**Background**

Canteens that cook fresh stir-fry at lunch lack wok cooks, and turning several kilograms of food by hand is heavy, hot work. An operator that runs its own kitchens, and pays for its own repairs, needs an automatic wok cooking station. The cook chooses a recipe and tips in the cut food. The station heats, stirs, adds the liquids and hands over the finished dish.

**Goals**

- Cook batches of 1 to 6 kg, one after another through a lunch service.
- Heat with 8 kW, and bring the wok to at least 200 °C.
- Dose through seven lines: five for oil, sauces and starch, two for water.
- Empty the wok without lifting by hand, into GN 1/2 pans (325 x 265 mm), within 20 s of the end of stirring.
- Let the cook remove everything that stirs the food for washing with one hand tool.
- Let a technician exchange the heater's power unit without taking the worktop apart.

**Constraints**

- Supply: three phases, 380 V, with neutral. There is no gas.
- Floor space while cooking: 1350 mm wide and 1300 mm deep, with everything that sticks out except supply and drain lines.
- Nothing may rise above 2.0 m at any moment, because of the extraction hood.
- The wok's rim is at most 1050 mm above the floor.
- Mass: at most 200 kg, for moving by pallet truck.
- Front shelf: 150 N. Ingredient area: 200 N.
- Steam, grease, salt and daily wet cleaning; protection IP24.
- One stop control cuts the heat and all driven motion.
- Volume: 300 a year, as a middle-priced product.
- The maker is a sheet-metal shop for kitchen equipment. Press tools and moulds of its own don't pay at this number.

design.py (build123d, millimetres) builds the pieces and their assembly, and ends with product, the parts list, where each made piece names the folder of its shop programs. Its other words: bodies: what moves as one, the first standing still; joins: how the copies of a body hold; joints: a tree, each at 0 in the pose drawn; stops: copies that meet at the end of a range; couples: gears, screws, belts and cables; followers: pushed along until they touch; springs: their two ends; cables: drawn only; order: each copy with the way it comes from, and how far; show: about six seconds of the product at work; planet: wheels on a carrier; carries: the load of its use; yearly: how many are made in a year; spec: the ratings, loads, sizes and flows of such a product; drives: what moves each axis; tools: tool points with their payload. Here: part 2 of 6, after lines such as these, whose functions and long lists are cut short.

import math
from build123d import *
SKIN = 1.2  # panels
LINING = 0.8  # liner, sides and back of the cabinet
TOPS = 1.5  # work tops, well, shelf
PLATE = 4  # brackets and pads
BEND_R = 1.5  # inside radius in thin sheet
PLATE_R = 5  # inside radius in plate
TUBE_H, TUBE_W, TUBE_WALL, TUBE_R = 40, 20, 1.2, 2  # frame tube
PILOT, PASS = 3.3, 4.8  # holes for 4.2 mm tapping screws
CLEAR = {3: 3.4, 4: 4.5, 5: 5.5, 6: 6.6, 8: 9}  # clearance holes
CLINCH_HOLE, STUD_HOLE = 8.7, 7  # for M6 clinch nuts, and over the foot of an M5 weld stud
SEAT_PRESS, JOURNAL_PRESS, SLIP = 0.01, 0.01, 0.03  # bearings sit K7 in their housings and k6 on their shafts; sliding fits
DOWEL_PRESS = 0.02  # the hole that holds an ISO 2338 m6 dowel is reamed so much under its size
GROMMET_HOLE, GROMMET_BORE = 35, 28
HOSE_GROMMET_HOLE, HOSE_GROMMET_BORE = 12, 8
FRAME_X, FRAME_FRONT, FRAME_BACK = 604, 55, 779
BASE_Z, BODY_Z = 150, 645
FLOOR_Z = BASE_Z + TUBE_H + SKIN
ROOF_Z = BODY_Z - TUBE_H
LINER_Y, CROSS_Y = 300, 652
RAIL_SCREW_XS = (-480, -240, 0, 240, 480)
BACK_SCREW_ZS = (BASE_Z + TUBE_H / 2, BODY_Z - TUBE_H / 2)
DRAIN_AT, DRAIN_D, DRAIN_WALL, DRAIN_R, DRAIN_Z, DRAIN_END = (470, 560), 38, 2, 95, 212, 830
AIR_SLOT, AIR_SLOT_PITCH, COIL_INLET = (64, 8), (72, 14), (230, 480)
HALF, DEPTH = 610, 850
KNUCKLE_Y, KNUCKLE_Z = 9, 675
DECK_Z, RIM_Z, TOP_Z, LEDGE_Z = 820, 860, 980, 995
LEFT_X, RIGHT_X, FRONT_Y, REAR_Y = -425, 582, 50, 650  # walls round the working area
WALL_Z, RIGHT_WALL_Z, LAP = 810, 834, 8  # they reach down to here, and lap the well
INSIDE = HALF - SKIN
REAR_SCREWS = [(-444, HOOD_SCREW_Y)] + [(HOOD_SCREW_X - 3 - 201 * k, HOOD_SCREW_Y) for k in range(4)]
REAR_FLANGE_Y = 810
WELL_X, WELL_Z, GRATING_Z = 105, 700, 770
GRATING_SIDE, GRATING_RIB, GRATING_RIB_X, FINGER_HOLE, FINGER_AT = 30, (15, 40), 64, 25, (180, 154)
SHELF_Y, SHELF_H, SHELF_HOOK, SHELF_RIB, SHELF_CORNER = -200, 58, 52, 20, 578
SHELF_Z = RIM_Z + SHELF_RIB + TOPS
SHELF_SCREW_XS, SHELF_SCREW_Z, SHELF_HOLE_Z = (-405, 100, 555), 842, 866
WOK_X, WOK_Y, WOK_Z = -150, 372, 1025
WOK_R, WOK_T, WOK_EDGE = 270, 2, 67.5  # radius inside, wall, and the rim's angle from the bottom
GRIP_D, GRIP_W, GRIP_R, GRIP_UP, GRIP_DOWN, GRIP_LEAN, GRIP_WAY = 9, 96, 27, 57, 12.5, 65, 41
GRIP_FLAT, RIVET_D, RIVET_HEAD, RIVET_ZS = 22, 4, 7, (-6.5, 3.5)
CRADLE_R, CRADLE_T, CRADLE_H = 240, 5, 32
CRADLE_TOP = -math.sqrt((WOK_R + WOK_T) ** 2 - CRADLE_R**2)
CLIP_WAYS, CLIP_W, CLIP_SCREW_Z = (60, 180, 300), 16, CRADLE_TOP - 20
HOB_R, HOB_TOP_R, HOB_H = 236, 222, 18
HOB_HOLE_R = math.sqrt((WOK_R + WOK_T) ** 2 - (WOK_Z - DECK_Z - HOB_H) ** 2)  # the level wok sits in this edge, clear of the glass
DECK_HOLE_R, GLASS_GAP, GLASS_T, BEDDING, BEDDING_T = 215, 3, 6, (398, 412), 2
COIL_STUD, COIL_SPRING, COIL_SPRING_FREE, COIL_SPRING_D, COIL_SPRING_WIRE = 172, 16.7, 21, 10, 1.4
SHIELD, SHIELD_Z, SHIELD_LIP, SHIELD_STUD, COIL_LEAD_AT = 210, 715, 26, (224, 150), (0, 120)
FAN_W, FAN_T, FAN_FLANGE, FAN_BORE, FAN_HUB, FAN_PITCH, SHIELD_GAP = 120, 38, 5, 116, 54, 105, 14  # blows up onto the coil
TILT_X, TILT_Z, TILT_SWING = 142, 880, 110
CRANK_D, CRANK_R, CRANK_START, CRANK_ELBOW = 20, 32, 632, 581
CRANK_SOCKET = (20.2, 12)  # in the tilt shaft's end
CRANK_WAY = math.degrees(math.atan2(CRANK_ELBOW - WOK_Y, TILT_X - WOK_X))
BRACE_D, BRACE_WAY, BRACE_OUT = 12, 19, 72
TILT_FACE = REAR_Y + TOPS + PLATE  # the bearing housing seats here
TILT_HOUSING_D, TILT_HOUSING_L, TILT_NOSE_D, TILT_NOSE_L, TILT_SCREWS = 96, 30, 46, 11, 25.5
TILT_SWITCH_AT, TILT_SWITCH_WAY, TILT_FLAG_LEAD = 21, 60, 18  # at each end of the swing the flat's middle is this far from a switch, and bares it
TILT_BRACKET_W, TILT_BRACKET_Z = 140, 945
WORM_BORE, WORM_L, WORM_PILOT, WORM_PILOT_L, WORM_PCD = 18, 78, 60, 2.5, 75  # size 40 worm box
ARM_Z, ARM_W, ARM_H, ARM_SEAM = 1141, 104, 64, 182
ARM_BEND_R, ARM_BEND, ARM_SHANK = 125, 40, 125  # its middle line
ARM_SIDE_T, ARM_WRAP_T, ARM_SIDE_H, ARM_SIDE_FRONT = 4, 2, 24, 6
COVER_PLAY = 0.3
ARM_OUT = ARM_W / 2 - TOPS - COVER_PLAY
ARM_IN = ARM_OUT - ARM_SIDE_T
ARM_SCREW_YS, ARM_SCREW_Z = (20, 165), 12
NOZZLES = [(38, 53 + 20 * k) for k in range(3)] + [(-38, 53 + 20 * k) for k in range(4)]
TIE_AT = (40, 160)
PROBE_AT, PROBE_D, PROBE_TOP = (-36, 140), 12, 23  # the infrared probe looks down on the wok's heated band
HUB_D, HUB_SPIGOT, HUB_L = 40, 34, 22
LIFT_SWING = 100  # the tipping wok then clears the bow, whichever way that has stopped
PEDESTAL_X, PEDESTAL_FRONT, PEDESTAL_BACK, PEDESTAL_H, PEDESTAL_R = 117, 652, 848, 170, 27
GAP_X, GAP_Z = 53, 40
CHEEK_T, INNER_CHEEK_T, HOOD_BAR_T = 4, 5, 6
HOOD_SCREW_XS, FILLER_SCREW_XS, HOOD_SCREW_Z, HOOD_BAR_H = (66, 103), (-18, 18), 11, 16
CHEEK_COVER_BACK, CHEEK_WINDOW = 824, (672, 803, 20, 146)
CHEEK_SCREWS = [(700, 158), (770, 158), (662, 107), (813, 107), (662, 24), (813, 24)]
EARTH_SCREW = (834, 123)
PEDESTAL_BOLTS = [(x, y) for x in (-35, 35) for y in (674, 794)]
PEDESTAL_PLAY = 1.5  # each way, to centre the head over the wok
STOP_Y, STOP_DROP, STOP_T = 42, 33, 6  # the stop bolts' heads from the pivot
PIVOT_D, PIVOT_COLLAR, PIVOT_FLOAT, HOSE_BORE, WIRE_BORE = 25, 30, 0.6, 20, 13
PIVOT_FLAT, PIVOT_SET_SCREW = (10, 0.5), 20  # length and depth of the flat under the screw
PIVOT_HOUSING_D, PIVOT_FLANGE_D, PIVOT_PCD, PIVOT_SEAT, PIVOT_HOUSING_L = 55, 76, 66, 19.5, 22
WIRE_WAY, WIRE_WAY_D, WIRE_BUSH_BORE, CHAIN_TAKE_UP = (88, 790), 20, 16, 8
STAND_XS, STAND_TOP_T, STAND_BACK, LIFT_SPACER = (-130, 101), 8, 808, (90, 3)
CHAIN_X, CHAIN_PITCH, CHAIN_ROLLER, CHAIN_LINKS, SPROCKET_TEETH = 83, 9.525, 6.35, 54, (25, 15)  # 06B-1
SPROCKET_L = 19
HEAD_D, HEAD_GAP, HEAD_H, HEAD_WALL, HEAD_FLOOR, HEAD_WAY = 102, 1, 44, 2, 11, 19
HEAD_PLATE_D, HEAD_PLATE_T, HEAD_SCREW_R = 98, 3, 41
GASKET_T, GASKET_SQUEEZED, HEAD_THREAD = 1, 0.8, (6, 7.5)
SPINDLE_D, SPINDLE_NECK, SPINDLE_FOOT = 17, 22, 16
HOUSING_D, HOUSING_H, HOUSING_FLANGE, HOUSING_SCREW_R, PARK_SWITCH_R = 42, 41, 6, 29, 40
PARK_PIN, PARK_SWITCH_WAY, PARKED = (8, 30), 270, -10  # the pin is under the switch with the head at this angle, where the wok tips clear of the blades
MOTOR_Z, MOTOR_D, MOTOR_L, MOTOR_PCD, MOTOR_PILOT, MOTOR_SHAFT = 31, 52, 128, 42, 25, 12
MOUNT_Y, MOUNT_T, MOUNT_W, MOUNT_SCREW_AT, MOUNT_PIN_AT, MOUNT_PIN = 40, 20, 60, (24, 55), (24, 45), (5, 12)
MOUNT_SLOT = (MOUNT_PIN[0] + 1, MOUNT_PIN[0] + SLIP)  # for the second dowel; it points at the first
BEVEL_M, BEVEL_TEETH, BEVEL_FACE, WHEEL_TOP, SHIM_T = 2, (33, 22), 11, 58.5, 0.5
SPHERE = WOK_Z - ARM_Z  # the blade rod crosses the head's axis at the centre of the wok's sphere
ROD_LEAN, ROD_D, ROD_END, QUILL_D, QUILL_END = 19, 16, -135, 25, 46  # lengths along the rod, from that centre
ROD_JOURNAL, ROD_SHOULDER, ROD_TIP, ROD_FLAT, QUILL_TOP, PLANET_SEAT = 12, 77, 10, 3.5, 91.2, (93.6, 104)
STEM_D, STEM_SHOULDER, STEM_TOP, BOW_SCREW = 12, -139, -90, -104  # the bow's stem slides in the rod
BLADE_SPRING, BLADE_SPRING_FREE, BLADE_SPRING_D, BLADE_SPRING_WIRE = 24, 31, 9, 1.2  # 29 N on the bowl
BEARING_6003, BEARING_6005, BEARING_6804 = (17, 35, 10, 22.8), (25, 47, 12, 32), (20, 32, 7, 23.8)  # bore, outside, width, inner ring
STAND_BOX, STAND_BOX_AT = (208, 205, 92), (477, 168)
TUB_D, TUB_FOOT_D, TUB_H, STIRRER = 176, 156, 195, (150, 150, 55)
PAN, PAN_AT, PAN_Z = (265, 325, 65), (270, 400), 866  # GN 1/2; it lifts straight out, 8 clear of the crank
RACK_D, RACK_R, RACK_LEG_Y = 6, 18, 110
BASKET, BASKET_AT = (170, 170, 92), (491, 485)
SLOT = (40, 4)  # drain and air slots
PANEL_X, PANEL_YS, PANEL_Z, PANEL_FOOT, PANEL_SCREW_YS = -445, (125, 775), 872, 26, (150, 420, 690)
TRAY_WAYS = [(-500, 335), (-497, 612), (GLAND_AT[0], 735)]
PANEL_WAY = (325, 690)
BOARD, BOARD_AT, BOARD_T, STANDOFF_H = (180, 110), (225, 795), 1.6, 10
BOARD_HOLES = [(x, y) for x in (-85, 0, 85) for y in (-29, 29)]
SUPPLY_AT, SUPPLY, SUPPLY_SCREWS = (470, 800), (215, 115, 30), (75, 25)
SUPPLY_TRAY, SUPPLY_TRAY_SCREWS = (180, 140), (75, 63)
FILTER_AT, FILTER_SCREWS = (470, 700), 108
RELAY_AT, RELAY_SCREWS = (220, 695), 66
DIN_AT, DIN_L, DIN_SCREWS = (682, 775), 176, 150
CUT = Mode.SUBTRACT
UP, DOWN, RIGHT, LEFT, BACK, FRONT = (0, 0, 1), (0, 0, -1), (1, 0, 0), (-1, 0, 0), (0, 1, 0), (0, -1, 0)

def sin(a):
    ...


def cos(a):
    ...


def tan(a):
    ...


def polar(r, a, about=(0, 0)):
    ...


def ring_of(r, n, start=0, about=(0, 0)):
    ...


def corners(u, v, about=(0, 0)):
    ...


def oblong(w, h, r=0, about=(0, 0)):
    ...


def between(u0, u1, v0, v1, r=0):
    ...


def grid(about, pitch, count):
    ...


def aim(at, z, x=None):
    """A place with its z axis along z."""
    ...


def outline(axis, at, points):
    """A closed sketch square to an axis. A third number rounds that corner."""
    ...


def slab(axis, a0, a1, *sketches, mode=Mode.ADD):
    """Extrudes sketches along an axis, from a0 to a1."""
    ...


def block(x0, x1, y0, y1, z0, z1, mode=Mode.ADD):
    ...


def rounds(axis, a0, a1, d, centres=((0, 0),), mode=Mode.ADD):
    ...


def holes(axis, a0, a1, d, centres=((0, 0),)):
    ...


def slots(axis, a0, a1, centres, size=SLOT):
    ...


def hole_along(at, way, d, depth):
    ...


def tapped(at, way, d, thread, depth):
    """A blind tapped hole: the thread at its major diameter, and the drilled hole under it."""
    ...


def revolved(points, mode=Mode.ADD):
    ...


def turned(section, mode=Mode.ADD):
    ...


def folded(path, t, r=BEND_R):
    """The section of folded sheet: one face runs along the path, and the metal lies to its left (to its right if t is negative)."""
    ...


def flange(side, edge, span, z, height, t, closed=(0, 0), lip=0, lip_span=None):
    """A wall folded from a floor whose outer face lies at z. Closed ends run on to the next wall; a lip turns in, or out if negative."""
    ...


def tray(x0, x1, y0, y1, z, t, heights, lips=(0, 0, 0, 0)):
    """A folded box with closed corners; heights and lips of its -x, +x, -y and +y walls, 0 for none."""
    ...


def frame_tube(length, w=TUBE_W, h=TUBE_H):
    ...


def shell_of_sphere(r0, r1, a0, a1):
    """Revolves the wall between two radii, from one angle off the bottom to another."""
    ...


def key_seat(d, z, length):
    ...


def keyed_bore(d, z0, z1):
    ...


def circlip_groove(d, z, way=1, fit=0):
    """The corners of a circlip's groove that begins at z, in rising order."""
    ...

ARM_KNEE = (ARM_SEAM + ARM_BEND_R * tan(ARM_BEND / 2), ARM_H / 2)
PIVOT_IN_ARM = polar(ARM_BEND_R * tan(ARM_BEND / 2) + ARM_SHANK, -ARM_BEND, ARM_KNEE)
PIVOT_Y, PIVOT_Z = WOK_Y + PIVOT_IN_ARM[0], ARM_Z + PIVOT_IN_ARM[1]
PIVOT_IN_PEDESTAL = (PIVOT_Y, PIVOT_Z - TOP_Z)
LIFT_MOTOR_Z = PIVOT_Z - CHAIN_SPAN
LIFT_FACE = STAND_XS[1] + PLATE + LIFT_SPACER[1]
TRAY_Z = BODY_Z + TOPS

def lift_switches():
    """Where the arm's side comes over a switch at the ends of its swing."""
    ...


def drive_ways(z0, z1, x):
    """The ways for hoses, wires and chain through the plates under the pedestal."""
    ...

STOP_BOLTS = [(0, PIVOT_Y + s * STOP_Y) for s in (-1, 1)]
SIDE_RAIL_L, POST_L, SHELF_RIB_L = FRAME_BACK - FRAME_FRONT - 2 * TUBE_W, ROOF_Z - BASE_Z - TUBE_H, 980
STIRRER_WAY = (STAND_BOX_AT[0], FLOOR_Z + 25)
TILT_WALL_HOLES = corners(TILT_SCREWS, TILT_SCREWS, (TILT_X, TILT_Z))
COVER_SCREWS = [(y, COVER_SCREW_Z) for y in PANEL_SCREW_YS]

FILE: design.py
def make_rear_cover():
    z1, y0 = TOP_Z - TOPS, FRAME_BACK + LINING + SKIN
    with BuildPart() as cover:
        slab("x", -INSIDE + 0.3, INSIDE - 0.3, folded([(REAR_FLANGE_Y, z1), (DEPTH, z1), (DEPTH, BODY_Z), (y0, BODY_Z), (y0, ROOF_Z + 6)], -SKIN))
        block(LEFT_X - 4, LEFT_X + 2, REAR_FLANGE_Y, DEPTH, z1 - 19, z1, CUT)  # passes the left housing's wall
        holes("z", z1 - SKIN, z1, CLINCH_HOLE, REAR_SCREWS)
        holes("y", y0 - SKIN, y0, PASS, [(x, BACK_SCREW_ZS[1]) for x in RAIL_SCREW_XS])
        slots("z", BODY_Z, BODY_Z + SKIN, grid((WOK_X, (y0 + DEPTH) / 2), AIR_SLOT_PITCH, (8, 3)), AIR_SLOT)  # the coil's air leaves downward
    return cover.part


def make_deck():
    with BuildPart() as deck:
        block(LEFT_X, WELL_X + TOPS, FRONT_Y, REAR_Y, DECK_Z - TOPS, DECK_Z)
        holes("z", DECK_Z - TOPS, DECK_Z, 2 * DECK_HOLE_R, [(WOK_X, WOK_Y)])
    return deck.part


def make_well():
    deep = DECK_Z - TOPS - WELL_Z
    with BuildPart() as well:
        tray(WELL_X, RIGHT_X, FRONT_Y, REAR_Y, WELL_Z, TOPS, (deep, RIGHT_WALL_Z + LAP - WELL_Z, deep, deep))
        holes("z", WELL_Z, WELL_Z + TOPS, DRAIN_D - 2 * DRAIN_WALL, [DRAIN_AT])
    return well.part


def bent(points, r, d, wall=0):
    """Sweeps a rod or tube along a line with rounded corners."""
    with BuildLine() as line:
        FilletPolyline(*points, radius=r)
    start = Plane(points[0], z_dir=Vector(points[1]) - Vector(points[0]))
    section = Face(Wire.make_circle(d / 2, start), [Wire.make_circle(d / 2 - wall, start)] if wall else None)
    sweep(section, line.wire())


DRAIN_LINE = [(0, 0, 0), (0, 0, DRAIN_Z - WELL_Z), (0, DRAIN_END - DRAIN_AT[1], DRAIN_Z - WELL_Z)]


def make_drain_pipe():
    with BuildPart() as pipe:
        bent(DRAIN_LINE, DRAIN_R, DRAIN_D, DRAIN_WALL)
    return pipe.part


def make_shelf():
    x0, y1, k = LEFT_X + 1, FRONT_Y + TOPS, BEND_R + TOPS
    with BuildPart() as shelf:
        slab("z", SHELF_Z - TOPS, SHELF_Z, [(x0 + k, SHELF_Y + k), (HALF - k, SHELF_Y + k), (HALF - k, 0), (SHELF_CORNER, y1 - k), (x0 + k, y1 - k)])
        flange("-y", SHELF_Y, (x0 + k, HALF - k), SHELF_Z, -SHELF_H, TOPS, (1, 1))
        flange("-x", x0, (SHELF_Y + k, 0), SHELF_Z, -SHELF_H, TOPS, (1, 0))  # the side flanges lean on the apron
        flange("+x", HALF, (SHELF_Y + k, 0), SHELF_Z, -SHELF_H, TOPS, (1, 0))
        flange("+y", y1, (x0 + k, SHELF_CORNER), SHELF_Z, -SHELF_HOOK, TOPS)  # hooks over the rim
        holes("y", FRONT_Y, y1, PASS, [(x, SHELF_SCREW_Z) for x in SHELF_SCREW_XS])
        holes("y", FRONT_Y, y1, 5, [(x, SHELF_HOLE_Z) for x in SHELF_SCREW_XS])
    return shelf.part


def make_shelf_rib():
    with BuildPart() as rib:
        frame_tube(SHELF_RIB_L, SHELF_RIB, SHELF_RIB)
    return rib.part


# ---- What lies in the well and the cabinet
RACK_X, RACK_Y = PAN[0] / 2 - 8, PAN[1] / 2 - 8
GRATING_AT = ((WELL_X + RIGHT_X) / 2, (FRONT_Y + REAR_Y) / 2)
GRATING_W, GRATING_L, GRATING_H = RIGHT_X - WELL_X - 2 * TOPS - 4, REAR_Y - FRONT_Y - 2 * TOPS - 10, GRATING_Z - WELL_Z - TOPS


def make_grating():
    rack = corners(RACK_X, RACK_LEG_Y, (PAN_AT[0] - GRATING_AT[0], PAN_AT[1] - GRATING_AT[1]))
    fingers = [(FINGER_AT[0], s * FINGER_AT[1]) for s in (-1, 1)]
    in_the_way = lambda p, spots, d: any(abs(p[0] - x) < (SLOT[0] + d) / 2 + 3 and abs(p[1] - y) < (SLOT[1] + d) / 2 + 3 for x, y in spots)
    with BuildPart() as grating:
        tray(-GRATING_W / 2, GRATING_W / 2, -GRATING_L / 2, GRATING_L / 2, 0, SKIN, (-GRATING_SIDE, -GRATING_SIDE, -GRATING_H, -GRATING_H))
        slots("z", -SKIN, 0, [p for p in grid((0, 0), (72, 22), (6, 25)) if not in_the_way(p, rack, RACK_D) and not in_the_way(p, fingers, FINGER_HOLE)])
        holes("z", -SKIN, 0, RACK_D + 1, rack)  # the rack's legs stand in these
        holes("z", -SKIN, 0, FINGER_HOLE, fingers)  # to lift it out by
    return grating.part


def make_grating_rib():
    (w, h), half = GRATING_RIB, GRATING_L / 2 - SKIN - BEND_R
    with BuildPart() as rib:
        slab("y", -half, half, folded([(0, -h), (0, 0), (w, 0)], -SKIN))
    return rib.part


def make_basket():
    w, l, h = BASKET
    with BuildPart() as basket:
        tray(-w / 2, w / 2, -l / 2, l / 2, 0, SKIN, [h] * 4)
        slots("z", 0, SKIN, grid((0, 0), (72, 20), (2, 7)))
    return basket.part


RACK_LINE = [(0.2, -RACK_Y, 0), (RACK_X, -RACK_Y, 0), (RACK_X, RACK_Y, 0), (-RACK_X, RACK_Y, 0), (-RACK_X, -RACK_Y, 0), (-0.2, -RACK_Y, 0)]
RACK_Z = PAN_Z - 1 - RACK_D / 2
RACK_LEG_L = RACK_Z - RACK_D / 2 - WELL_Z - TOPS


def make_rack_hoop():
    with BuildPart() as hoop:
        bent(RACK_LINE, RACK_R, RACK_D)
    return hoop.part


def make_rack_leg():
    with BuildPart() as leg:
        rounds("z", 0, RACK_LEG_L, RACK_D)
    return leg.part


def make_tub_box():
    w, l, h = STAND_BOX
    with BuildPart() as box:
        tray(-w / 2, w / 2, -l / 2, l / 2, 0, SKIN, [h] * 4)
        holes("y", 0, l, HOSE_GROMMET_HOLE, [(0, STIRRER_WAY[1] - FLOOR_Z)])
    return box.part


def make_tub_box_lid():
    w, l, _ = STAND_BOX
    with BuildPart() as lid:
        tray(-w / 2, w / 2, -l / 2 - 3.5, l / 2 + 3.5, SKIN, SKIN, (0, 0, -12, -12))
        holes("z", 0, SKIN, TUB_FOOT_D + 10)
    return lid.part


# ---- Controls
PANEL_SCREWS = [(PANEL_X - PANEL_FOOT / 2 - 2, y) for y in PANEL_SCREW_YS]


def make_control_tray():
    with BuildPart() as floor:
        slab("y", FRAME_FRONT + TUBE_W / 2 + 1, FRAME_BACK - 2, folded([(LEFT_X, BODY_Z), (-INSIDE, BODY_Z), (-INSIDE, KNUCKLE_Z)], -TOPS))
        holes("z", BODY_Z, TRAY_Z, GROMMET_HOLE, TRAY_WAYS)
        holes("z", BODY_Z, TRAY_Z, PASS, PANEL_SCREWS)
        holes("x", -INSIDE, -INSIDE + TOPS, PILOT, COVER_SCREWS)
    return floor.part


def pair(at, apart):
    return [(at[0] + s * apart / 2, at[1]) for s in (-1, 1)]


STANDOFFS = [(BOARD_AT[0] - x, BOARD_AT[1] + y) for x, y in BOARD_HOLES]
SUPPLY_HOLES, SUPPLY_TRAY_HOLES = corners(*SUPPLY_SCREWS, SUPPLY_AT), corners(*SUPPLY_TRAY_SCREWS, SUPPLY_AT)


def make_control_panel():
    x0, x1 = PANEL_X, PANEL_X + TOPS
    with BuildPart() as panel:
        slab("y", *PANEL_YS, folded([(x1 - PANEL_FOOT, TRAY_Z), (x1, TRAY_Z), (x1, PANEL_Z)], TOPS))
        holes("z", TRAY_Z, TRAY_Z + TOPS, PILOT, PANEL_SCREWS)
        holes("x", x0, x1, 4.2, STANDOFFS)
        holes("x", x0, x1, 10, SUPPLY_HOLES)  # clear the screw heads behind the supply's tray
        holes("x", x0, x1, PILOT, SUPPLY_TRAY_HOLES + pair(FILTER_AT, FILTER_SCREWS) + pair(RELAY_AT, RELAY_SCREWS) + pair(DIN_AT, DIN_SCREWS))
        holes("x", x0, x1, GROMMET_HOLE, [PANEL_WAY])
    return panel.part


def make_supply_tray():
    with BuildPart() as carrier:
        slab("z", 0, TOPS, oblong(*SUPPLY_TRAY, 4))
        holes("z", 0, TOPS, CLEAR[4], corners(*SUPPLY_SCREWS))
        holes("z", 0, TOPS, PASS, corners(*SUPPLY_TRAY_SCREWS))
    return carrier.part


def make_controller_board():
    with BuildPart() as board:
        slab("z", 0, BOARD_T, oblong(*BOARD))
        holes("z", 0, BOARD_T, 3.2, BOARD_HOLES)
    return board.part


# ---- Wok, cradle and hob, about the centre of the wok's sphere
GRIP_LINE = [(-GRIP_W / 2, 0, -GRIP_DOWN), (-GRIP_W / 2, 0, GRIP_UP), (GRIP_W / 2, 0, GRIP_UP), (GRIP_W / 2, 0, -GRIP_DOWN)]
GRIP_OUT = math.sqrt((WOK_R + WOK_T + GRIP_D / 2) ** 2 - (GRIP_W / 2) ** 2)
GRIP_TWIST, GRIP_FLAT_T = math.degrees(math.atan2(GRIP_W / 2, GRIP_OUT)), 0.4 * GRIP_D
GRIPS = [Rot(0, 0, GRIP_WAY + a) * aim((GRIP_OUT * sin(GRIP_LEAN), 0, -GRIP_OUT * cos(GRIP_LEAN)), (cos(GRIP_LEAN), 0, sin(GRIP_LEAN)), BACK) for a in (0, 180)]
GRIP_LEGS = [Pos(s * GRIP_W / 2, 0, 0) * Rot(0, 0, s * GRIP_TWIST) for s in (-1, 1)]  # each is pressed flat to lie on the wok
GRIP_RIVETS = [leg * aim((0, GRIP_D / 2 - GRIP_FLAT_T, z), BACK) for leg in GRIP_LEGS for z in RIVET_ZS]
RIVETS = [grip * rivet for grip in GRIPS for rivet in GRIP_RIVETS]
RIVET_GRIP, RIVET_HOLE, RIVET_SINK = GRIP_FLAT_T + WOK_T, RIVET_D + 0.1, RIVET_HEAD + 0.1


def make_wok():
    with BuildPart() as wok:
        shell_of_sphere(WOK_R, WOK_R + WOK_T, 0, WOK_EDGE)
        with Locations(*[rivet * Pos(0, 0, RIVET_GRIP) for rivet in RIVETS]):  # countersunk inside, where the scraper passes
            CounterSinkHole(RIVET_HOLE / 2, RIVET_SINK / 2, RIVET_GRIP, 90)
    return wok.part


def make_wok_handle():
    flat, top = between(-0.98 * GRIP_D, 0.98 * GRIP_D, GRIP_D / 2 - GRIP_FLAT_T, GRIP_D / 2), GRIP_FLAT - GRIP_DOWN
    neck = top + 1.2 * GRIP_D
    with BuildPart() as handle:
        bent([(x, y, max(z, neck)) for x, y, z in GRIP_LINE], GRIP_R, GRIP_D)
        for leg in GRIP_LEGS:
            extrude(leg * outline("z", -GRIP_DOWN, flat), amount=GRIP_FLAT, dir=UP)
            loft([leg * outline("z", top, flat), leg * Rot(0, 0, 225) * Face(Wire.make_circle(GRIP_D / 2, Plane.XY.offset(neck)))], ruled=True)
        with Locations(*GRIP_RIVETS):
            Hole(RIVET_HOLE / 2, GRIP_D)
    return handle.part


def make_cradle_ring():
    with BuildPart() as ring:
        turned([(2 * CRADLE_R, CRADLE_TOP), (2 * CRADLE_R, CRADLE_TOP - CRADLE_H), (2 * (CRADLE_R + CRADLE_T), CRADLE_TOP - CRADLE_H),
            (2 * (CRADLE_R + CRADLE_T), CRADLE_TOP)])
        for a in CLIP_WAYS:
            hole_along((*polar(CRADLE_R - 1, a), CLIP_SCREW_Z), (cos(a), sin(a), 0), 5, CRADLE_T + 2)
    return ring.part


def make_wok_clip():
    r = CRADLE_R + CRADLE_T
    on_rim = lambda radius: polar(radius, WOK_EDGE - 90)
    with BuildPart() as clip:
        slab("y", -CLIP_W / 2, CLIP_W / 2, folded([(r, CRADLE_TOP - CRADLE_H + 3), (r, CRADLE_TOP), on_rim(WOK_R + WOK_T + BEND_R + 0.3), on_rim(WOK_R - 5)],
            -TOPS))
        holes("x", r, r + TOPS, CLEAR[5], [(0, CLIP_SCREW_Z)])  # screwed on, so that the wok comes out
    return clip.part


CRANK_TIP = polar(CRADLE_R + CRADLE_T, CRANK_WAY, (WOK_X, WOK_Y))
CRANK_LINE = [(0, CRANK_SOCKET[1], 0), (0, CRANK_ELBOW - CRANK_START, 0), (CRANK_TIP[0] - TILT_X, CRANK_TIP[1] - CRANK_START, 0)]


def make_crank():
    with BuildPart() as crank:
        bent(CRANK_LINE, CRANK_R, CRANK_D)
    return crank.part


BRACE_FOOT = Vector(*polar(CRADLE_R + CRADLE_T, BRACE_WAY, (WOK_X, WOK_Y)), TILT_Z)
BRACE_HEAD = Vector(*polar(CRANK_D / 2, CRANK_WAY - 90, polar(BRACE_OUT, CRANK_WAY, CRANK_TIP)), TILT_Z)
BRACE_L = (BRACE_HEAD - BRACE_FOOT).length
BRACE_ANGLE = math.degrees(math.atan2(*tuple(BRACE_HEAD - BRACE_FOOT)[1::-1]))
BRACE_MITRES = (BRACE_ANGLE - BRACE_WAY, BRACE_ANGLE - CRANK_WAY - 90)


def make_brace():
    r = BRACE_D
    with BuildPart() as brace:
        rounds("x", -2 * r, BRACE_L + 2 * r, BRACE_D)
        a, b = (r * tan(m) for m in BRACE_MITRES)
        slab("z", -r, r, [(-a, -r), (BRACE_L - b, -r), (BRACE_L + b, r), (a, r)], mode=Mode.INTERSECT)
    return brace.part


HOB_LINE = [(HOB_HOLE_R, HOB_H - TOPS), (HOB_TOP_R, HOB_H - TOPS, 8), (HOB_R, 0)]  # the inside


def make_hob_ring():
    with BuildPart() as ring:
        revolved(folded(HOB_LINE, TOPS))
    return ring.part


GLASS_TOP = DECK_Z + HOB_H - TOPS - BEDDING_T - WOK_Z


def make_coil_spring():
    with BuildPart() as spring:
        rounds("z", 0, COIL_SPRING, COIL_SPRING_D)
        holes("z", 0, COIL_SPRING, COIL_SPRING_D - 2 * COIL_SPRING_WIRE)
    return spring.part


FAN_SCREWS = corners(FAN_PITCH / 2, FAN_PITCH / 2)


def make_coil_shield():
    h = DECK_Z - TOPS - SHIELD_Z
    with BuildPart() as shield:
        tray(-SHIELD, SHIELD, -SHIELD, SHIELD, 0, TOPS, (h, h, h - SHIELD_GAP, h - SHIELD_GAP), (-SHIELD_LIP, -SHIELD_LIP, 0, 0))
        holes("z", h - TOPS, h, STUD_HOLE, corners(*SHIELD_STUD))
        holes("z", 0, TOPS, GROMMET_HOLE, [COIL_LEAD_AT])
        holes("z", 0, TOPS, FAN_BORE)  # the air spreads over the winding, and leaves over the two low walls
        holes("z", 0, TOPS, CLEAR[4], FAN_SCREWS)
    return shield.part


# ---- Wok tilt, along its shaft from the back of the bracket
def make_tilt_bracket():
    x0, x1, y0 = TILT_X - TILT_BRACKET_W / 2, TILT_X + TILT_BRACKET_W / 2, TILT_FACE - PLATE
    with BuildPart() as bracket:
        slab("z", BODY_Z, TILT_BRACKET_Z, folded([(x0, FRAME_BACK - 2), (x0, y0), (x1, y0), (x1, FRAME_BACK - 2)], PLATE, PLATE_R))
        slab("x", x0, x1, [(FRAME_BACK, BODY_Z + 30), (FRAME_BACK, TOP_Z), (y0 + 29, TOP_Z), (y0 + 29, TILT_Z - 90, 30)], mode=CUT)
        holes("y", y0, TILT_FACE, TILT_NOSE_D + 0.3, [(TILT_X, TILT_Z)])
        holes("y", y0, TILT_FACE, CLEAR[6], TILT_WALL_HOLES)
    return bracket.part


TILT_SEAT = 1.5  # the bearing's shoulder
BORE_CLIP, BORE_CLIP_T = 49.5, 1.75  # DIN 472: groove and thickness
TILT_CLIP, SEAT_6005 = TILT_SEAT + BEARING_6005[2], BEARING_6005[1] - SEAT_PRESS
TILT_HOUSING = [(40, -TILT_NOSE_L, 0.5), (TILT_NOSE_D, -TILT_NOSE_L, 0.5), (TILT_NOSE_D, 0), (TILT_HOUSING_D, 0, 0.5), (TILT_HOUSING_D, TILT_HOUSING_L, 0.5),
                (WORM_PILOT, TILT_HOUSING_L, 0.5), (WORM_PILOT, TILT_HOUSING_L - 3), (SEAT_6005, TILT_HOUSING_L - 3, 0.5),
                (SEAT_6005, TILT_CLIP + BORE_CLIP_T + 0.1), (BORE_CLIP, TILT_CLIP + BORE_CLIP_T + 0.1), (BORE_CLIP, TILT_CLIP), (SEAT_6005, TILT_CLIP),
                (SEAT_6005, TILT_SEAT), (36, TILT_SEAT), (36, 7.5 - TILT_NOSE_L), (40, 7.5 - TILT_NOSE_L)]
TILT_FLAG_WAY = -TILT_SWITCH_WAY - TILT_FLAG_LEAD - TILT_SWING  # where the flat faces while the wok is level
TILT_SWITCH_WAYS = (TILT_FLAG_WAY - TILT_FLAG_LEAD, -TILT_SWITCH_WAY)
WORM_HOLES = ring_of(WORM_PCD / 2, 4)
TILT_COUNTERBORE, TILT_THREAD = 18, (12, 14)


def make_tilt_housing():  # behind the wall
    with BuildPart() as housing:
        turned(TILT_HOUSING)
        holes("z", 0, TILT_HOUSING_L, CLEAR[6], WORM_HOLES)
        holes("z", 0, TILT_COUNTERBORE, 11, WORM_HOLES)
        for x, y in corners(TILT_SCREWS, TILT_SCREWS):
            tapped((x, y, 0), UP, 6, *TILT_THREAD)
        for a in TILT_SWITCH_WAYS:
            hole_along((0, 0, TILT_SWITCH_AT), (cos(a), sin(a), 0), 8, TILT_HOUSING_D)  # M8 x 1
    return housing.part


WORM_START = TILT_HOUSING_L - WORM_PILOT_L

WORM_KEY, JOURNAL = 40, PIVOT_D + JOURNAL_PRESS
TILT_FRONT = CRANK_START - TILT_FACE
TILT_SHAFT = [(0, TILT_FRONT + CRANK_SOCKET[1]), (CRANK_SOCKET[0], TILT_FRONT + CRANK_SOCKET[1]), (CRANK_SOCKET[0], TILT_FRONT), (PIVOT_D - SLIP, TILT_FRONT, 0.5),
              (PIVOT_D - SLIP, WORM_START, 1), (WORM_BORE, WORM_START),  # it slides into its bearing by hand
              *circlip_groove(WORM_BORE, WORM_START + WORM_L), (WORM_BORE, WORM_START + WORM_L + 4, 0.8), (0, WORM_START + WORM_L + 4)]
TILT_FLAG = (12, 3)  # the flat that the limit switches see: length and depth


def make_tilt_shaft():
    with BuildPart() as shaft:
        turned(TILT_SHAFT)
        key_seat(WORM_BORE, WORM_START + WORM_L / 2, WORM_KEY)
        block(PIVOT_D / 2 - TILT_FLAG[1], PIVOT_D, -PIVOT_D, PIVOT_D, WORM_START - TILT_FLAG[0], WORM_START, CUT)
    return shaft.part


# ---- Stand and pedestal; x from the arm's middle, z from the housing's top
STAND_TOP = -TOPS - STAND_TOP_T


def make_stand_leg():
    z0, axis = BODY_Z - TOP_Z, (PIVOT_Y, LIFT_MOTOR_Z - TOP_Z)
    with BuildPart() as leg:
        slab("x", 0, PLATE, [(CROSS_Y + 2, z0), (FRAME_BACK - 2, z0), (FRAME_BACK - 2, z0 + 60), (STAND_BACK - 4, axis[1] - 50), (STAND_BACK - 4, STAND_TOP),
            (CROSS_Y + 6, STAND_TOP), (CROSS_Y + 2, STAND_TOP - 20)])
        slots("x", 0, PLATE, [axis], (PIVOT_D + 1, PIVOT_D + 1 + CHAIN_TAKE_UP))  # the gearbox slides in the slots, and its weight pulls the chain taut
        slots("x", 0, PLATE, ring_of(WORM_PCD / 2, 4, 0, axis), (CLEAR[6], CLEAR[6] + CHAIN_TAKE_UP))  # a key reaches each screw past the chain
        slab("x", 0, PLATE, between(CROSS_Y + 28, FRAME_BACK - 28, z0 + 20, axis[1] - 70, 15), mode=CUT)
    return leg.part


def make_lift_spacer():
    """Takes up the gearbox's pilot, so that its face can slide on the stand."""
    with BuildPart() as spacer:
        rounds("z", -LIFT_SPACER[1], 0, LIFT_SPACER[0])
        holes("z", -LIFT_SPACER[1], 0, WORM_PILOT + 0.4)
        holes("z", -LIFT_SPACER[1], 0, CLEAR[6], WORM_HOLES)
    return spacer.part


def make_stand_top():
    with BuildPart() as top:
        slab("z", STAND_TOP, -TOPS, between(STAND_XS[0] - 6, LIFT_FACE + 6, CROSS_Y + 4, STAND_BACK, 4))
        drive_ways(STAND_TOP, 0, 0)
        holes("z", STAND_TOP, 0, 8, PEDESTAL_BOLTS)
        holes("z", STAND_TOP, 0, 8 + 2 * PEDESTAL_PLAY + 1, STOP_BOLTS)
    return top.part


CHEEK_FRONT, CHEEK_BACK, CHEEK_TOP = PEDESTAL_FRONT + TOPS, PEDESTAL_BACK - TOPS, PEDESTAL_H - TOPS
CHEEK_X = PEDESTAL_X - CHEEK_T
CHEEK_CROWN = [(CHEEK_BACK, CHEEK_TOP, PEDESTAL_R - TOPS), (CHEEK_FRONT, CHEEK_TOP, PEDESTAL_R - TOPS)]


def make_pedestal_base():
    with BuildPart() as base:
        block(-CHEEK_X, CHEEK_X, CHEEK_FRONT, CHEEK_BACK, 0, PLATE)
        drive_ways(0, PLATE, 0)
        holes("z", 0, PLATE, 8 + 2 * PEDESTAL_PLAY, PEDESTAL_BOLTS)
        holes("z", 0, PLATE, 8, STOP_BOLTS)
    return base.part


def screw_bar(x0, x1, screws):
    block(x0, x1, -HOOD_BAR_T / 2, HOOD_BAR_T / 2, PLATE, PLATE + HOOD_BAR_H)
    holes("y", -HOOD_BAR_T, HOOD_BAR_T, 5, [(x, HOOD_SCREW_Z) for x in screws])


def make_hood_bar():
    with BuildPart() as bar:
        screw_bar(GAP_X + INNER_CHEEK_T, CHEEK_X, HOOD_SCREW_XS)
    return bar.part


def make_filler_bar():
    with BuildPart() as bar:
        screw_bar(-GAP_X, GAP_X, FILLER_SCREW_XS)
    return bar.part


PIVOT_SCREWS = ring_of(PIVOT_PCD / 2, 4, 45)
CHEEK_PIVOT_SCREWS = ring_of(PIVOT_PCD / 2, 4, 45, PIVOT_IN_PEDESTAL)


def inner_cheek():
    """Seam welded to the base from end to end, so that what drips between the cheeks runs out at the back, and not into the drive."""
    slab("x", 0, INNER_CHEEK_T, [(CHEEK_FRONT, PLATE), (CHEEK_BACK, PLATE), *CHEEK_CROWN])
    holes("x", 0, INNER_CHEEK_T, PIVOT_HOUSING_D + 0.3, [PIVOT_IN_PEDESTAL])
    holes("x", 0, INNER_CHEEK_T, 5, CHEEK_PIVOT_SCREWS)


def make_hose_cheek():
    with BuildPart() as cheek:
        inner_cheek()
    return cheek.part


def make_drive_cheek():
    with BuildPart() as cheek:
        inner_cheek()
        holes("x", 0, INNER_CHEEK_T, 8, lift_switches())  # M8 x 1
    return cheek.part


def outer_cheek():
    slab("x", 0, CHEEK_T, [(CHEEK_FRONT, 0), (CHEEK_BACK, 0), *CHEEK_CROWN])
    slab("x", 0, CHEEK_T, between(*CHEEK_WINDOW, 12), mode=CUT)
    holes("x", 0, CHEEK_T, 4, CHEEK_SCREWS)


def make_outer_cheek():
    with BuildPart() as cheek:
        outer_cheek()
    return cheek.part


def make_earth_cheek():
    with BuildPart() as cheek:
        outer_cheek()
        holes("x", 0, CHEEK_T, CLEAR[6], [EARTH_SCREW])
    return cheek.part


def make_cheek_cover():
    with BuildPart() as cover:
        slab("x", 0, SKIN, [(CHEEK_FRONT + 0.5, 1), (CHEEK_COVER_BACK, 1), (CHEEK_COVER_BACK, CHEEK_TOP - 0.5, PEDESTAL_R - 2),
            (CHEEK_FRONT + 0.5, CHEEK_TOP - 0.5, PEDESTAL_R - 2)])
        holes("x", 0, SKIN, CLEAR[4], CHEEK_SCREWS)
    return cover.part


def make_pedestal_hood():
    with BuildPart() as hood:
        slab("x", GAP_X, PEDESTAL_X, folded([(PEDESTAL_FRONT, 0), (PEDESTAL_FRONT, PEDESTAL_H), (PEDESTAL_BACK, PEDESTAL_H), (PEDESTAL_BACK, 0)], -TOPS,
            PEDESTAL_R - TOPS))
        holes("y", PEDESTAL_FRONT, PEDESTAL_BACK, CLEAR[5], [(x, HOOD_SCREW_Z) for x in HOOD_SCREW_XS])
    return hood.part


def make_hood_filler():
    with BuildPart() as filler:
        block(0.3 - GAP_X, GAP_X - 0.3, PEDESTAL_FRONT, CHEEK_FRONT, 0, GAP_Z)
        holes("y", PEDESTAL_FRONT, CHEEK_FRONT, CLEAR[5], [(x, HOOD_SCREW_Z) for x in FILLER_SCREW_XS])
    return filler.part


# ---- Lift pivot and drive, along their axes
PIVOT_FLANGE = (INNER_CHEEK_T, INNER_CHEEK_T + 5)
PIVOT_HOUSING = [(SEAT_6005, 0, 0.5), (PIVOT_HOUSING_D, 0, 0.5), (PIVOT_HOUSING_D, PIVOT_FLANGE[0]), *[(PIVOT_FLANGE_D, z, 0.5) for z in PIVOT_FLANGE],
    (PIVOT_HOUSING_D, PIVOT_FLANGE[1]),
                 (PIVOT_HOUSING_D, PIVOT_HOUSING_L, 0.5), (41, PIVOT_HOUSING_L, 0.5), (41, PIVOT_SEAT), (SEAT_6005, PIVOT_SEAT)]
PIVOT_BEARING = GAP_X + PIVOT_SEAT - BEARING_6005[2]
SPROCKET_START = GAP_X + PIVOT_SEAT
HUB_START = ARM_OUT - HUB_L
PIVOT_KEYS = [(HUB_START + HUB_L / 2, 20), (SPROCKET_START + SPROCKET_L / 2, 18)]  # middle and length
HUB_SCREW, COLLAR_START = (HUB_START + ARM_IN) / 2, ARM_OUT + PIVOT_FLOAT  # the pivots slide out to their bearings, and set screws hold them there
PIVOT_MIDDLE = [(PIVOT_D - SLIP, HUB_START, 0.5), (PIVOT_D - SLIP, COLLAR_START), (PIVOT_COLLAR, COLLAR_START, 0.3), (PIVOT_COLLAR, PIVOT_BEARING, 0.8),
    (JOURNAL, PIVOT_BEARING)]
HOSE_PIVOT = [(HOSE_BORE, HUB_START, 0.8), *PIVOT_MIDDLE, (JOURNAL, SPROCKET_START + 1, 0.8), (HOSE_BORE, SPROCKET_START + 1, 0.8)]
PIVOT_END = SPROCKET_START + SPROCKET_L + 3.5
DRIVE_PIVOT = [(WIRE_BORE, HUB_START, 1), *PIVOT_MIDDLE, *circlip_groove(PIVOT_D, SPROCKET_START + SPROCKET_L, fit=JOURNAL_PRESS), (JOURNAL, PIVOT_END, 0.6),
    (WIRE_BORE, PIVOT_END, 1)]
ARM_HUB = [(PIVOT_D, HUB_START, 0.5), (HUB_D, HUB_START, 0.5), (HUB_D, ARM_IN), (HUB_SPIGOT, ARM_IN), (HUB_SPIGOT, ARM_OUT, 0.3), (PIVOT_D, ARM_OUT, 0.8)]


def make_pivot_housing():
    with BuildPart() as housing:
        turned(PIVOT_HOUSING)
        holes("z", *PIVOT_FLANGE, CLEAR[5], PIVOT_SCREWS)
    return housing.part


def set_screw_flat():
    length, deep = PIVOT_FLAT
    block(-PIVOT_D, PIVOT_D, -PIVOT_D, deep - PIVOT_D / 2, HUB_SCREW - length / 2, HUB_SCREW + length / 2, CUT)


def make_hose_pivot():
    with BuildPart() as pivot:
        turned(HOSE_PIVOT)
        set_screw_flat()
    return pivot.part


def make_drive_pivot():
    with BuildPart() as pivot:
        turned(DRIVE_PIVOT)
        set_screw_flat()
        for z, length in PIVOT_KEYS:
            key_seat(PIVOT_D, z, length)
    return pivot.part


def make_arm_hub():
    with BuildPart() as hub:
        turned(ARM_HUB)
        keyed_bore(PIVOT_D, HUB_START, ARM_OUT)
        holes("y", -HUB_D, 0, 5, [(0, HUB_SCREW)])
    return hub.part


LIFT_SPROCKET = CHAIN_X - LIFT_FACE - 4  # where the small sprocket begins on its shaft
LIFT_KEYS = [(LIFT_SPROCKET + SPROCKET_L / 2, 16), (WORM_L / 2 - WORM_PILOT_L, WORM_KEY)]
LIFT_SHAFT = [(0, LIFT_SPROCKET - 4), (WORM_BORE, LIFT_SPROCKET - 4, 0.8), *circlip_groove(WORM_BORE, LIFT_SPROCKET, -1),
    (WORM_BORE, LIFT_SPROCKET + SPROCKET_L),
              (PIVOT_D - 1, LIFT_SPROCKET + SPROCKET_L, 0.3), (PIVOT_D - 1, -WORM_PILOT_L, 0.3), (WORM_BORE, -WORM_PILOT_L),
              *circlip_groove(WORM_BORE, WORM_L - WORM_PILOT_L), (WORM_BORE, WORM_L - WORM_PILOT_L + 4, 0.8), (0, WORM_L - WORM_PILOT_L + 4)]


def make_lift_shaft():
    with BuildPart() as shaft:
        turned(LIFT_SHAFT)
        for z, length in LIFT_KEYS:
            key_seat(WORM_BORE, z, length)
    return shaft.part


# ---- Arm
def arm_line(inner=0):
    """The outline of the arm's neck: along its back, round the pivot and back under its belly. Corners carry the radius less inner."""
    r, tail = ARM_H / 2, polar(ARM_H / 2, -ARM_BEND, PIVOT_IN_ARM)
    knee = lambda s: (ARM_KNEE[0] + s * r * tan(ARM_BEND / 2), ARM_KNEE[1] + s * r)
    return [(*knee(1), ARM_BEND_R + r - inner), (*polar(r, 90 - ARM_BEND, tail), r - inner), (*polar(r, 270 - ARM_BEND, tail), r - inner),
        (*knee(-1), ARM_BEND_R - r)]


ARM_SCREWS = [(y, ARM_SCREW_Z) for y in ARM_SCREW_YS]


def make_arm_side():
    under = ARM_H - TOPS - COVER_PLAY
    with BuildPart() as side:
        slab("x", 0, ARM_SIDE_T, [(ARM_SIDE_FRONT, 0), (ARM_SIDE_FRONT, ARM_SIDE_H, 6), (ARM_SEAM - 110, ARM_SIDE_H, 20), (ARM_SEAM - 20, under, 20),
            (ARM_SEAM, under), (ARM_SEAM, ARM_H), *arm_line()])
        holes("x", 0, ARM_SIDE_T, HUB_SPIGOT + 0.2, [PIVOT_IN_ARM])
        holes("x", 0, ARM_SIDE_T, 4, ARM_SCREWS)
    return side.part


def make_arm_wrap():
    with BuildPart() as wrap:
        slab("x", -ARM_IN, ARM_IN, folded([(ARM_SEAM, ARM_H), *arm_line(ARM_WRAP_T), (ARM_SEAM, 0)], -ARM_WRAP_T))
        holes("y", PIVOT_IN_ARM[0], PIVOT_IN_ARM[0] + ARM_H, 6, pair((0, PIVOT_IN_ARM[1]), 2 * HUB_SCREW))  # for the pivots' set screws
    return wrap.part


HOUSING_SCREWS = ring_of(HOUSING_SCREW_R, 4, 45)
MOUNT_SCREWS, MOUNT_PINS = ([(s * x, y) for s in (-1, 1)] for x, y in (MOUNT_SCREW_AT, MOUNT_PIN_AT))
PARK_SWITCH = polar(PARK_SWITCH_R, PARK_SWITCH_WAY)


def make_arm_floor():
    r, y = ARM_OUT, ARM_SIDE_FRONT
    with BuildPart() as floor:
        slab("z", 0, PLATE, [(-r, -r, r), (r, -r, r), (r, y), (ARM_IN, y), (ARM_IN, ARM_SEAM), (-ARM_IN, ARM_SEAM), (-ARM_IN, y), (-r, y)])
        holes("z", 0, PLATE, HOUSING_D)  # this bore and the two dowels set the bevel gears' axes
        holes("z", 0, PLATE, MOUNT_PIN[0], MOUNT_PINS[:1])  # this dowel places the motor mount
        slots("z", 0, PLATE, MOUNT_PINS[1:], MOUNT_SLOT)  # this one only clocks it, so their distance may scatter
        holes("z", 0, PLATE, CLEAR[5], HOUSING_SCREWS + MOUNT_SCREWS)
        holes("z", 0, PLATE, CLEAR[8], [PARK_SWITCH])
        holes("z", 0, PLATE, PROBE_D, [PROBE_AT])  # M12 x 1
        holes("z", 0, PLATE, CLEAR[4], [TIE_AT])
        holes("z", 0, PLATE, 6, NOZZLES)
    return floor.part


def make_stop_cam():
    """A plate round the arm's hub; each of its two faces comes down on a stop bolt."""
    lift = lambda u, v: polar(math.hypot(u, v), math.degrees(math.atan2(v, u)) + LIFT_SWING)
    r, reach = ARM_H / 2, STOP_Y + 8
    with BuildPart() as cam:
        rounds("x", 0, STOP_T, ARM_H + 14)
        slab("x", 0, STOP_T, [(0, 0), (-reach, 0), (-reach, -STOP_DROP, 2), (0, -STOP_DROP)],
            [(0, 0), lift(0, -STOP_DROP), (*lift(reach, -STOP_DROP), 2), lift(reach, -STOP_DROP + 12)])
        tail, root = polar(r, -ARM_BEND), polar(2 * ARM_H, 180 - ARM_BEND)
        slab("x", 0, STOP_T, [(*polar(r, 90 - ARM_BEND, tail), r), (*polar(r, 270 - ARM_BEND, tail), r), polar(r, 270 - ARM_BEND, root),
            polar(r, 90 - ARM_BEND, root)], mode=CUT)
    return cam.part


def make_arm_cover_band():
    r, end = ARM_W / 2, ARM_SEAM - COVER_PLAY
    with BuildPart() as band:
        slab("z", 0, ARM_H - TOPS, folded([(-r, end), (-r, -r), (r, -r), (r, end)], TOPS, r - TOPS))
        holes("x", -r, r, CLEAR[4], ARM_SCREWS)
    return band.part


def make_arm_cover_top():
    r, end = ARM_W / 2, ARM_SEAM - COVER_PLAY
    with BuildPart() as top:
        slab("z", ARM_H - TOPS, ARM_H, [(-r, end), (-r, -r, r), (r, -r, r), (r, end)])
    return top.part


def make_cover_seal():
    """A bead in the cover's gap, round the floor and over the seam: it keeps steam out of the arm, and grease in."""
    r, under = ARM_OUT + COVER_PLAY, ARM_H - TOPS
    with BuildPart() as seal:
        slab("z", 0, PLATE, folded([(-r, ARM_SEAM), (-r, -r), (r, -r), (r, ARM_SEAM)], COVER_PLAY, ARM_OUT))
        slab("z", 0, under, *[between(x, x + COVER_PLAY, ARM_SEAM - PLATE, ARM_SEAM) for x in (-r, ARM_OUT)])
        block(-r, r, ARM_SEAM - COVER_PLAY, ARM_SEAM, under - COVER_PLAY, ARM_H)
    return seal.part


MOTOR_SCREWS = ring_of(MOTOR_PCD / 2, 4, 45)
MOUNT_THREAD, MOUNT_REAMED, PINION_SCREW = (10, 12), (9, 10.5), 52


def make_motor_mount():
    z0 = PLATE - MOTOR_Z
    with BuildPart() as mount:
        block(-MOUNT_W / 2, MOUNT_W / 2, 0, MOUNT_T, z0, MOTOR_D / 2)
        holes("y", 0, MOUNT_T, MOTOR_PILOT)
        holes("y", 0, BEARING_6804[2], BEARING_6804[1] - SEAT_PRESS)  # this bearing takes the tooth force off the motor's shaft
        holes("y", 0, MOUNT_T, CLEAR[5], MOTOR_SCREWS)
        holes("x", 0, MOUNT_W, 6, [(PINION_SCREW - MOUNT_Y, 0)])  # for the pinion's set screw
        for x, y in MOUNT_SCREWS:
            tapped((x, y - MOUNT_Y, z0), UP, 5, *MOUNT_THREAD)
        for d, depth in zip((MOUNT_PIN[0] - DOWEL_PRESS, MOUNT_PIN[0] - 0.2), MOUNT_REAMED):
            holes("z", z0, z0 + depth, d, [(x, y - MOUNT_Y) for x, y in MOUNT_PINS])
    return mount.part


# ---- Head
FLANGE_D, RING_CORD = HEAD_D - 2 * HEAD_WALL - 0.6, 2.5
RING_GROOVE = (HEAD_D - 2 * HEAD_WALL - 4.4, -4.9, -1.7)  # for an O-ring 93 x 2.5
SEAT_6003, SPINDLE_JOURNAL = BEARING_6003[1] - SEAT_PRESS, SPINDLE_D + JOURNAL_PRESS
SPACER_BORE, SPACER_ZS = 29, (BEARING_6003[2], HOUSING_H - BEARING_6003[2])
SPINDLE_HOUSING = [(SEAT_6003, -HOUSING_FLANGE, 0.5), (FLANGE_D, -HOUSING_FLANGE, 0.3), (FLANGE_D, RING_GROOVE[1]), (RING_GROOVE[0], RING_GROOVE[1]),
    (RING_GROOVE[0], RING_GROOVE[2]), (FLANGE_D, RING_GROOVE[2]),
                   (FLANGE_D, 0, 0.3), (HOUSING_D - SLIP, 0), (HOUSING_D - SLIP, HOUSING_H, 0.8), (SEAT_6003, HOUSING_H, 0.5), (SEAT_6003, SPACER_ZS[1]),
                   (SPACER_BORE, SPACER_ZS[1]), (SPACER_BORE, SPACER_ZS[0]), (SEAT_6003, SPACER_ZS[0])]
SPINDLE_SPACER = [(SPINDLE_D + 0.2, SPACER_ZS[0]), (SPINDLE_NECK, SPACER_ZS[0]), (SPINDLE_NECK, SPACER_ZS[0] + 1), (SPACER_BORE - 0.5, SPACER_ZS[0] + 1, 0.3),
    (SPACER_BORE - 0.5, SPACER_ZS[1] - 1, 0.3), (SPINDLE_NECK, SPACER_ZS[1] - 1), (SPINDLE_NECK, SPACER_ZS[1]), (SPINDLE_D + 0.2, SPACER_ZS[1])]


def make_spindle_housing():
    with BuildPart() as housing:
        turned(SPINDLE_HOUSING)
        holes("z", -HOUSING_FLANGE, 0, CLEAR[5], HOUSING_SCREWS)
        holes("z", -HOUSING_FLANGE, 0, 8, [PARK_SWITCH])  # M8 x 1
    return housing.part


def make_spindle_spacer():
    """Lies between the inner rings: a sleeve on the upper ring backs both while the spindle is pressed in, so that the balls carry nothing."""
    with BuildPart() as spacer:
        turned(SPINDLE_SPACER)
    return spacer.part


CUP_FLOOR = HEAD_FLOOR - HEAD_H
SPINDLE_KEY = ((HOUSING_H + WHEEL_TOP) / 2, 16)
SPINDLE = [(0, -HEAD_H), (SPINDLE_FOOT + 0.02, -HEAD_H, 0.8), (SPINDLE_FOOT + 0.02, CUP_FLOOR), (SPINDLE_NECK, CUP_FLOOR, 0.3), (SPINDLE_NECK, 0, 0.3),
    (SPINDLE_JOURNAL, 0),
           *circlip_groove(SPINDLE_D, WHEEL_TOP, fit=JOURNAL_PRESS), (SPINDLE_JOURNAL, WHEEL_TOP + 2.8, 0.5), (0, WHEEL_TOP + 2.8)]


def make_spindle():
    with BuildPart() as spindle:
        turned(SPINDLE)
        key_seat(SPINDLE_D, *SPINDLE_KEY)
    return spindle.part


HEAD_CUP = [(SPINDLE_FOOT, -HEAD_H, 0.5), (HEAD_D, -HEAD_H, 0.5), (HEAD_D, -HEAD_GAP, 0.3), (HEAD_D - 2 * HEAD_WALL, -HEAD_GAP, 0.6),
    (HEAD_D - 2 * HEAD_WALL, CUP_FLOOR), (SPINDLE_FOOT, CUP_FLOOR, 0.5)]
HEAD_SCREWS, PARK_PIN_AT = ring_of(HEAD_SCREW_R, 4, 45), polar(PARK_SWITCH_R, PARK_SWITCH_WAY - HEAD_WAY - PARKED)
ROD_WAY = (sin(ROD_LEAN), 0, cos(ROD_LEAN))


def make_head_cup():
    with BuildPart() as cup:
        turned(HEAD_CUP)
        hole_along((0, 0, SPHERE), ROD_WAY, QUILL_D, QUILL_TOP + 3)
        for x, y in HEAD_SCREWS:  # blind, so that no grease comes down them
            tapped((x, y, -HEAD_H), UP, 4, *HEAD_THREAD)
        holes("z", -HEAD_H, CUP_FLOOR, PARK_PIN[0] - DOWEL_PRESS, [PARK_PIN_AT])
    return cup.part


PLATE_TOP = -HEAD_H - GASKET_SQUEEZED


def head_disc(z0, t):
    rounds("z", z0, z0 + t, HEAD_PLATE_D)
    ellipse = Wire([Edge.make_ellipse(QUILL_D / 2 / cos(ROD_LEAN) + t / 2 * tan(ROD_LEAN) + 0.1, QUILL_D / 2 + 0.15)])
    extrude(Pos((z0 + t / 2 - SPHERE) * tan(ROD_LEAN), 0, z0) * Face(ellipse), amount=t, dir=UP, mode=CUT)
    holes("z", z0, z0 + t, CLEAR[4], HEAD_SCREWS)


def make_head_plate():  # welded to the quill all round
    with BuildPart() as plate:
        head_disc(PLATE_TOP - HEAD_PLATE_T, HEAD_PLATE_T)
    return plate.part


def make_head_gasket():  # keeps the gears' grease over the plate
    with BuildPart() as gasket:
        head_disc(PLATE_TOP, GASKET_T)
    return gasket.part


BUSH_D, BUSH_L, BUSH_FLANGE, BUSH_FLANGE_T, QUILL_BUSH, ROD_SEAL = 16, 14, 18, 2, (16, 20, 16), (16, 22, 4)
QUILL_BUSH_Z = QUILL_END + ROD_SEAL[2] + 0.5
QUILL = [(ROD_SEAL[1], QUILL_END, 0.4), (QUILL_D - 0.04, QUILL_END, 0.3), (QUILL_D - 0.04, QUILL_TOP, 0.8), (BUSH_D, QUILL_TOP, 0.3), (BUSH_D, QUILL_TOP - BUSH_L),
    (ROD_D + 1, QUILL_TOP - BUSH_L), (ROD_D + 1, QUILL_BUSH_Z + QUILL_BUSH[2]), (QUILL_BUSH[1], QUILL_BUSH_Z + QUILL_BUSH[2]), (QUILL_BUSH[1], QUILL_BUSH_Z, 0.3),
    (ROD_SEAL[1], QUILL_BUSH_Z)]


def make_quill():
    with BuildPart() as quill:
        turned(QUILL)
    return quill.part


ROD_FLOOR, ROD_STEP = STEM_TOP + BLADE_SPRING, QUILL_BUSH_Z - 0.2
BLADE_ROD = [(0, ROD_FLOOR), (STEM_D, ROD_FLOOR), (STEM_D, ROD_END), (ROD_D, ROD_END, 0.5), (ROD_D, ROD_STEP), (ROD_D - 0.04, QUILL_BUSH_Z),
    (ROD_D - 0.04, ROD_SHOULDER, 0.5), (ROD_JOURNAL - 0.04, ROD_SHOULDER), (ROD_JOURNAL - 0.04, PLANET_SEAT[0], 0.5), (ROD_TIP, PLANET_SEAT[0]),
    *circlip_groove(ROD_TIP, PLANET_SEAT[1]), (ROD_TIP, PLANET_SEAT[1] + 2.5, 0.4), (0, PLANET_SEAT[1] + 2.5)]
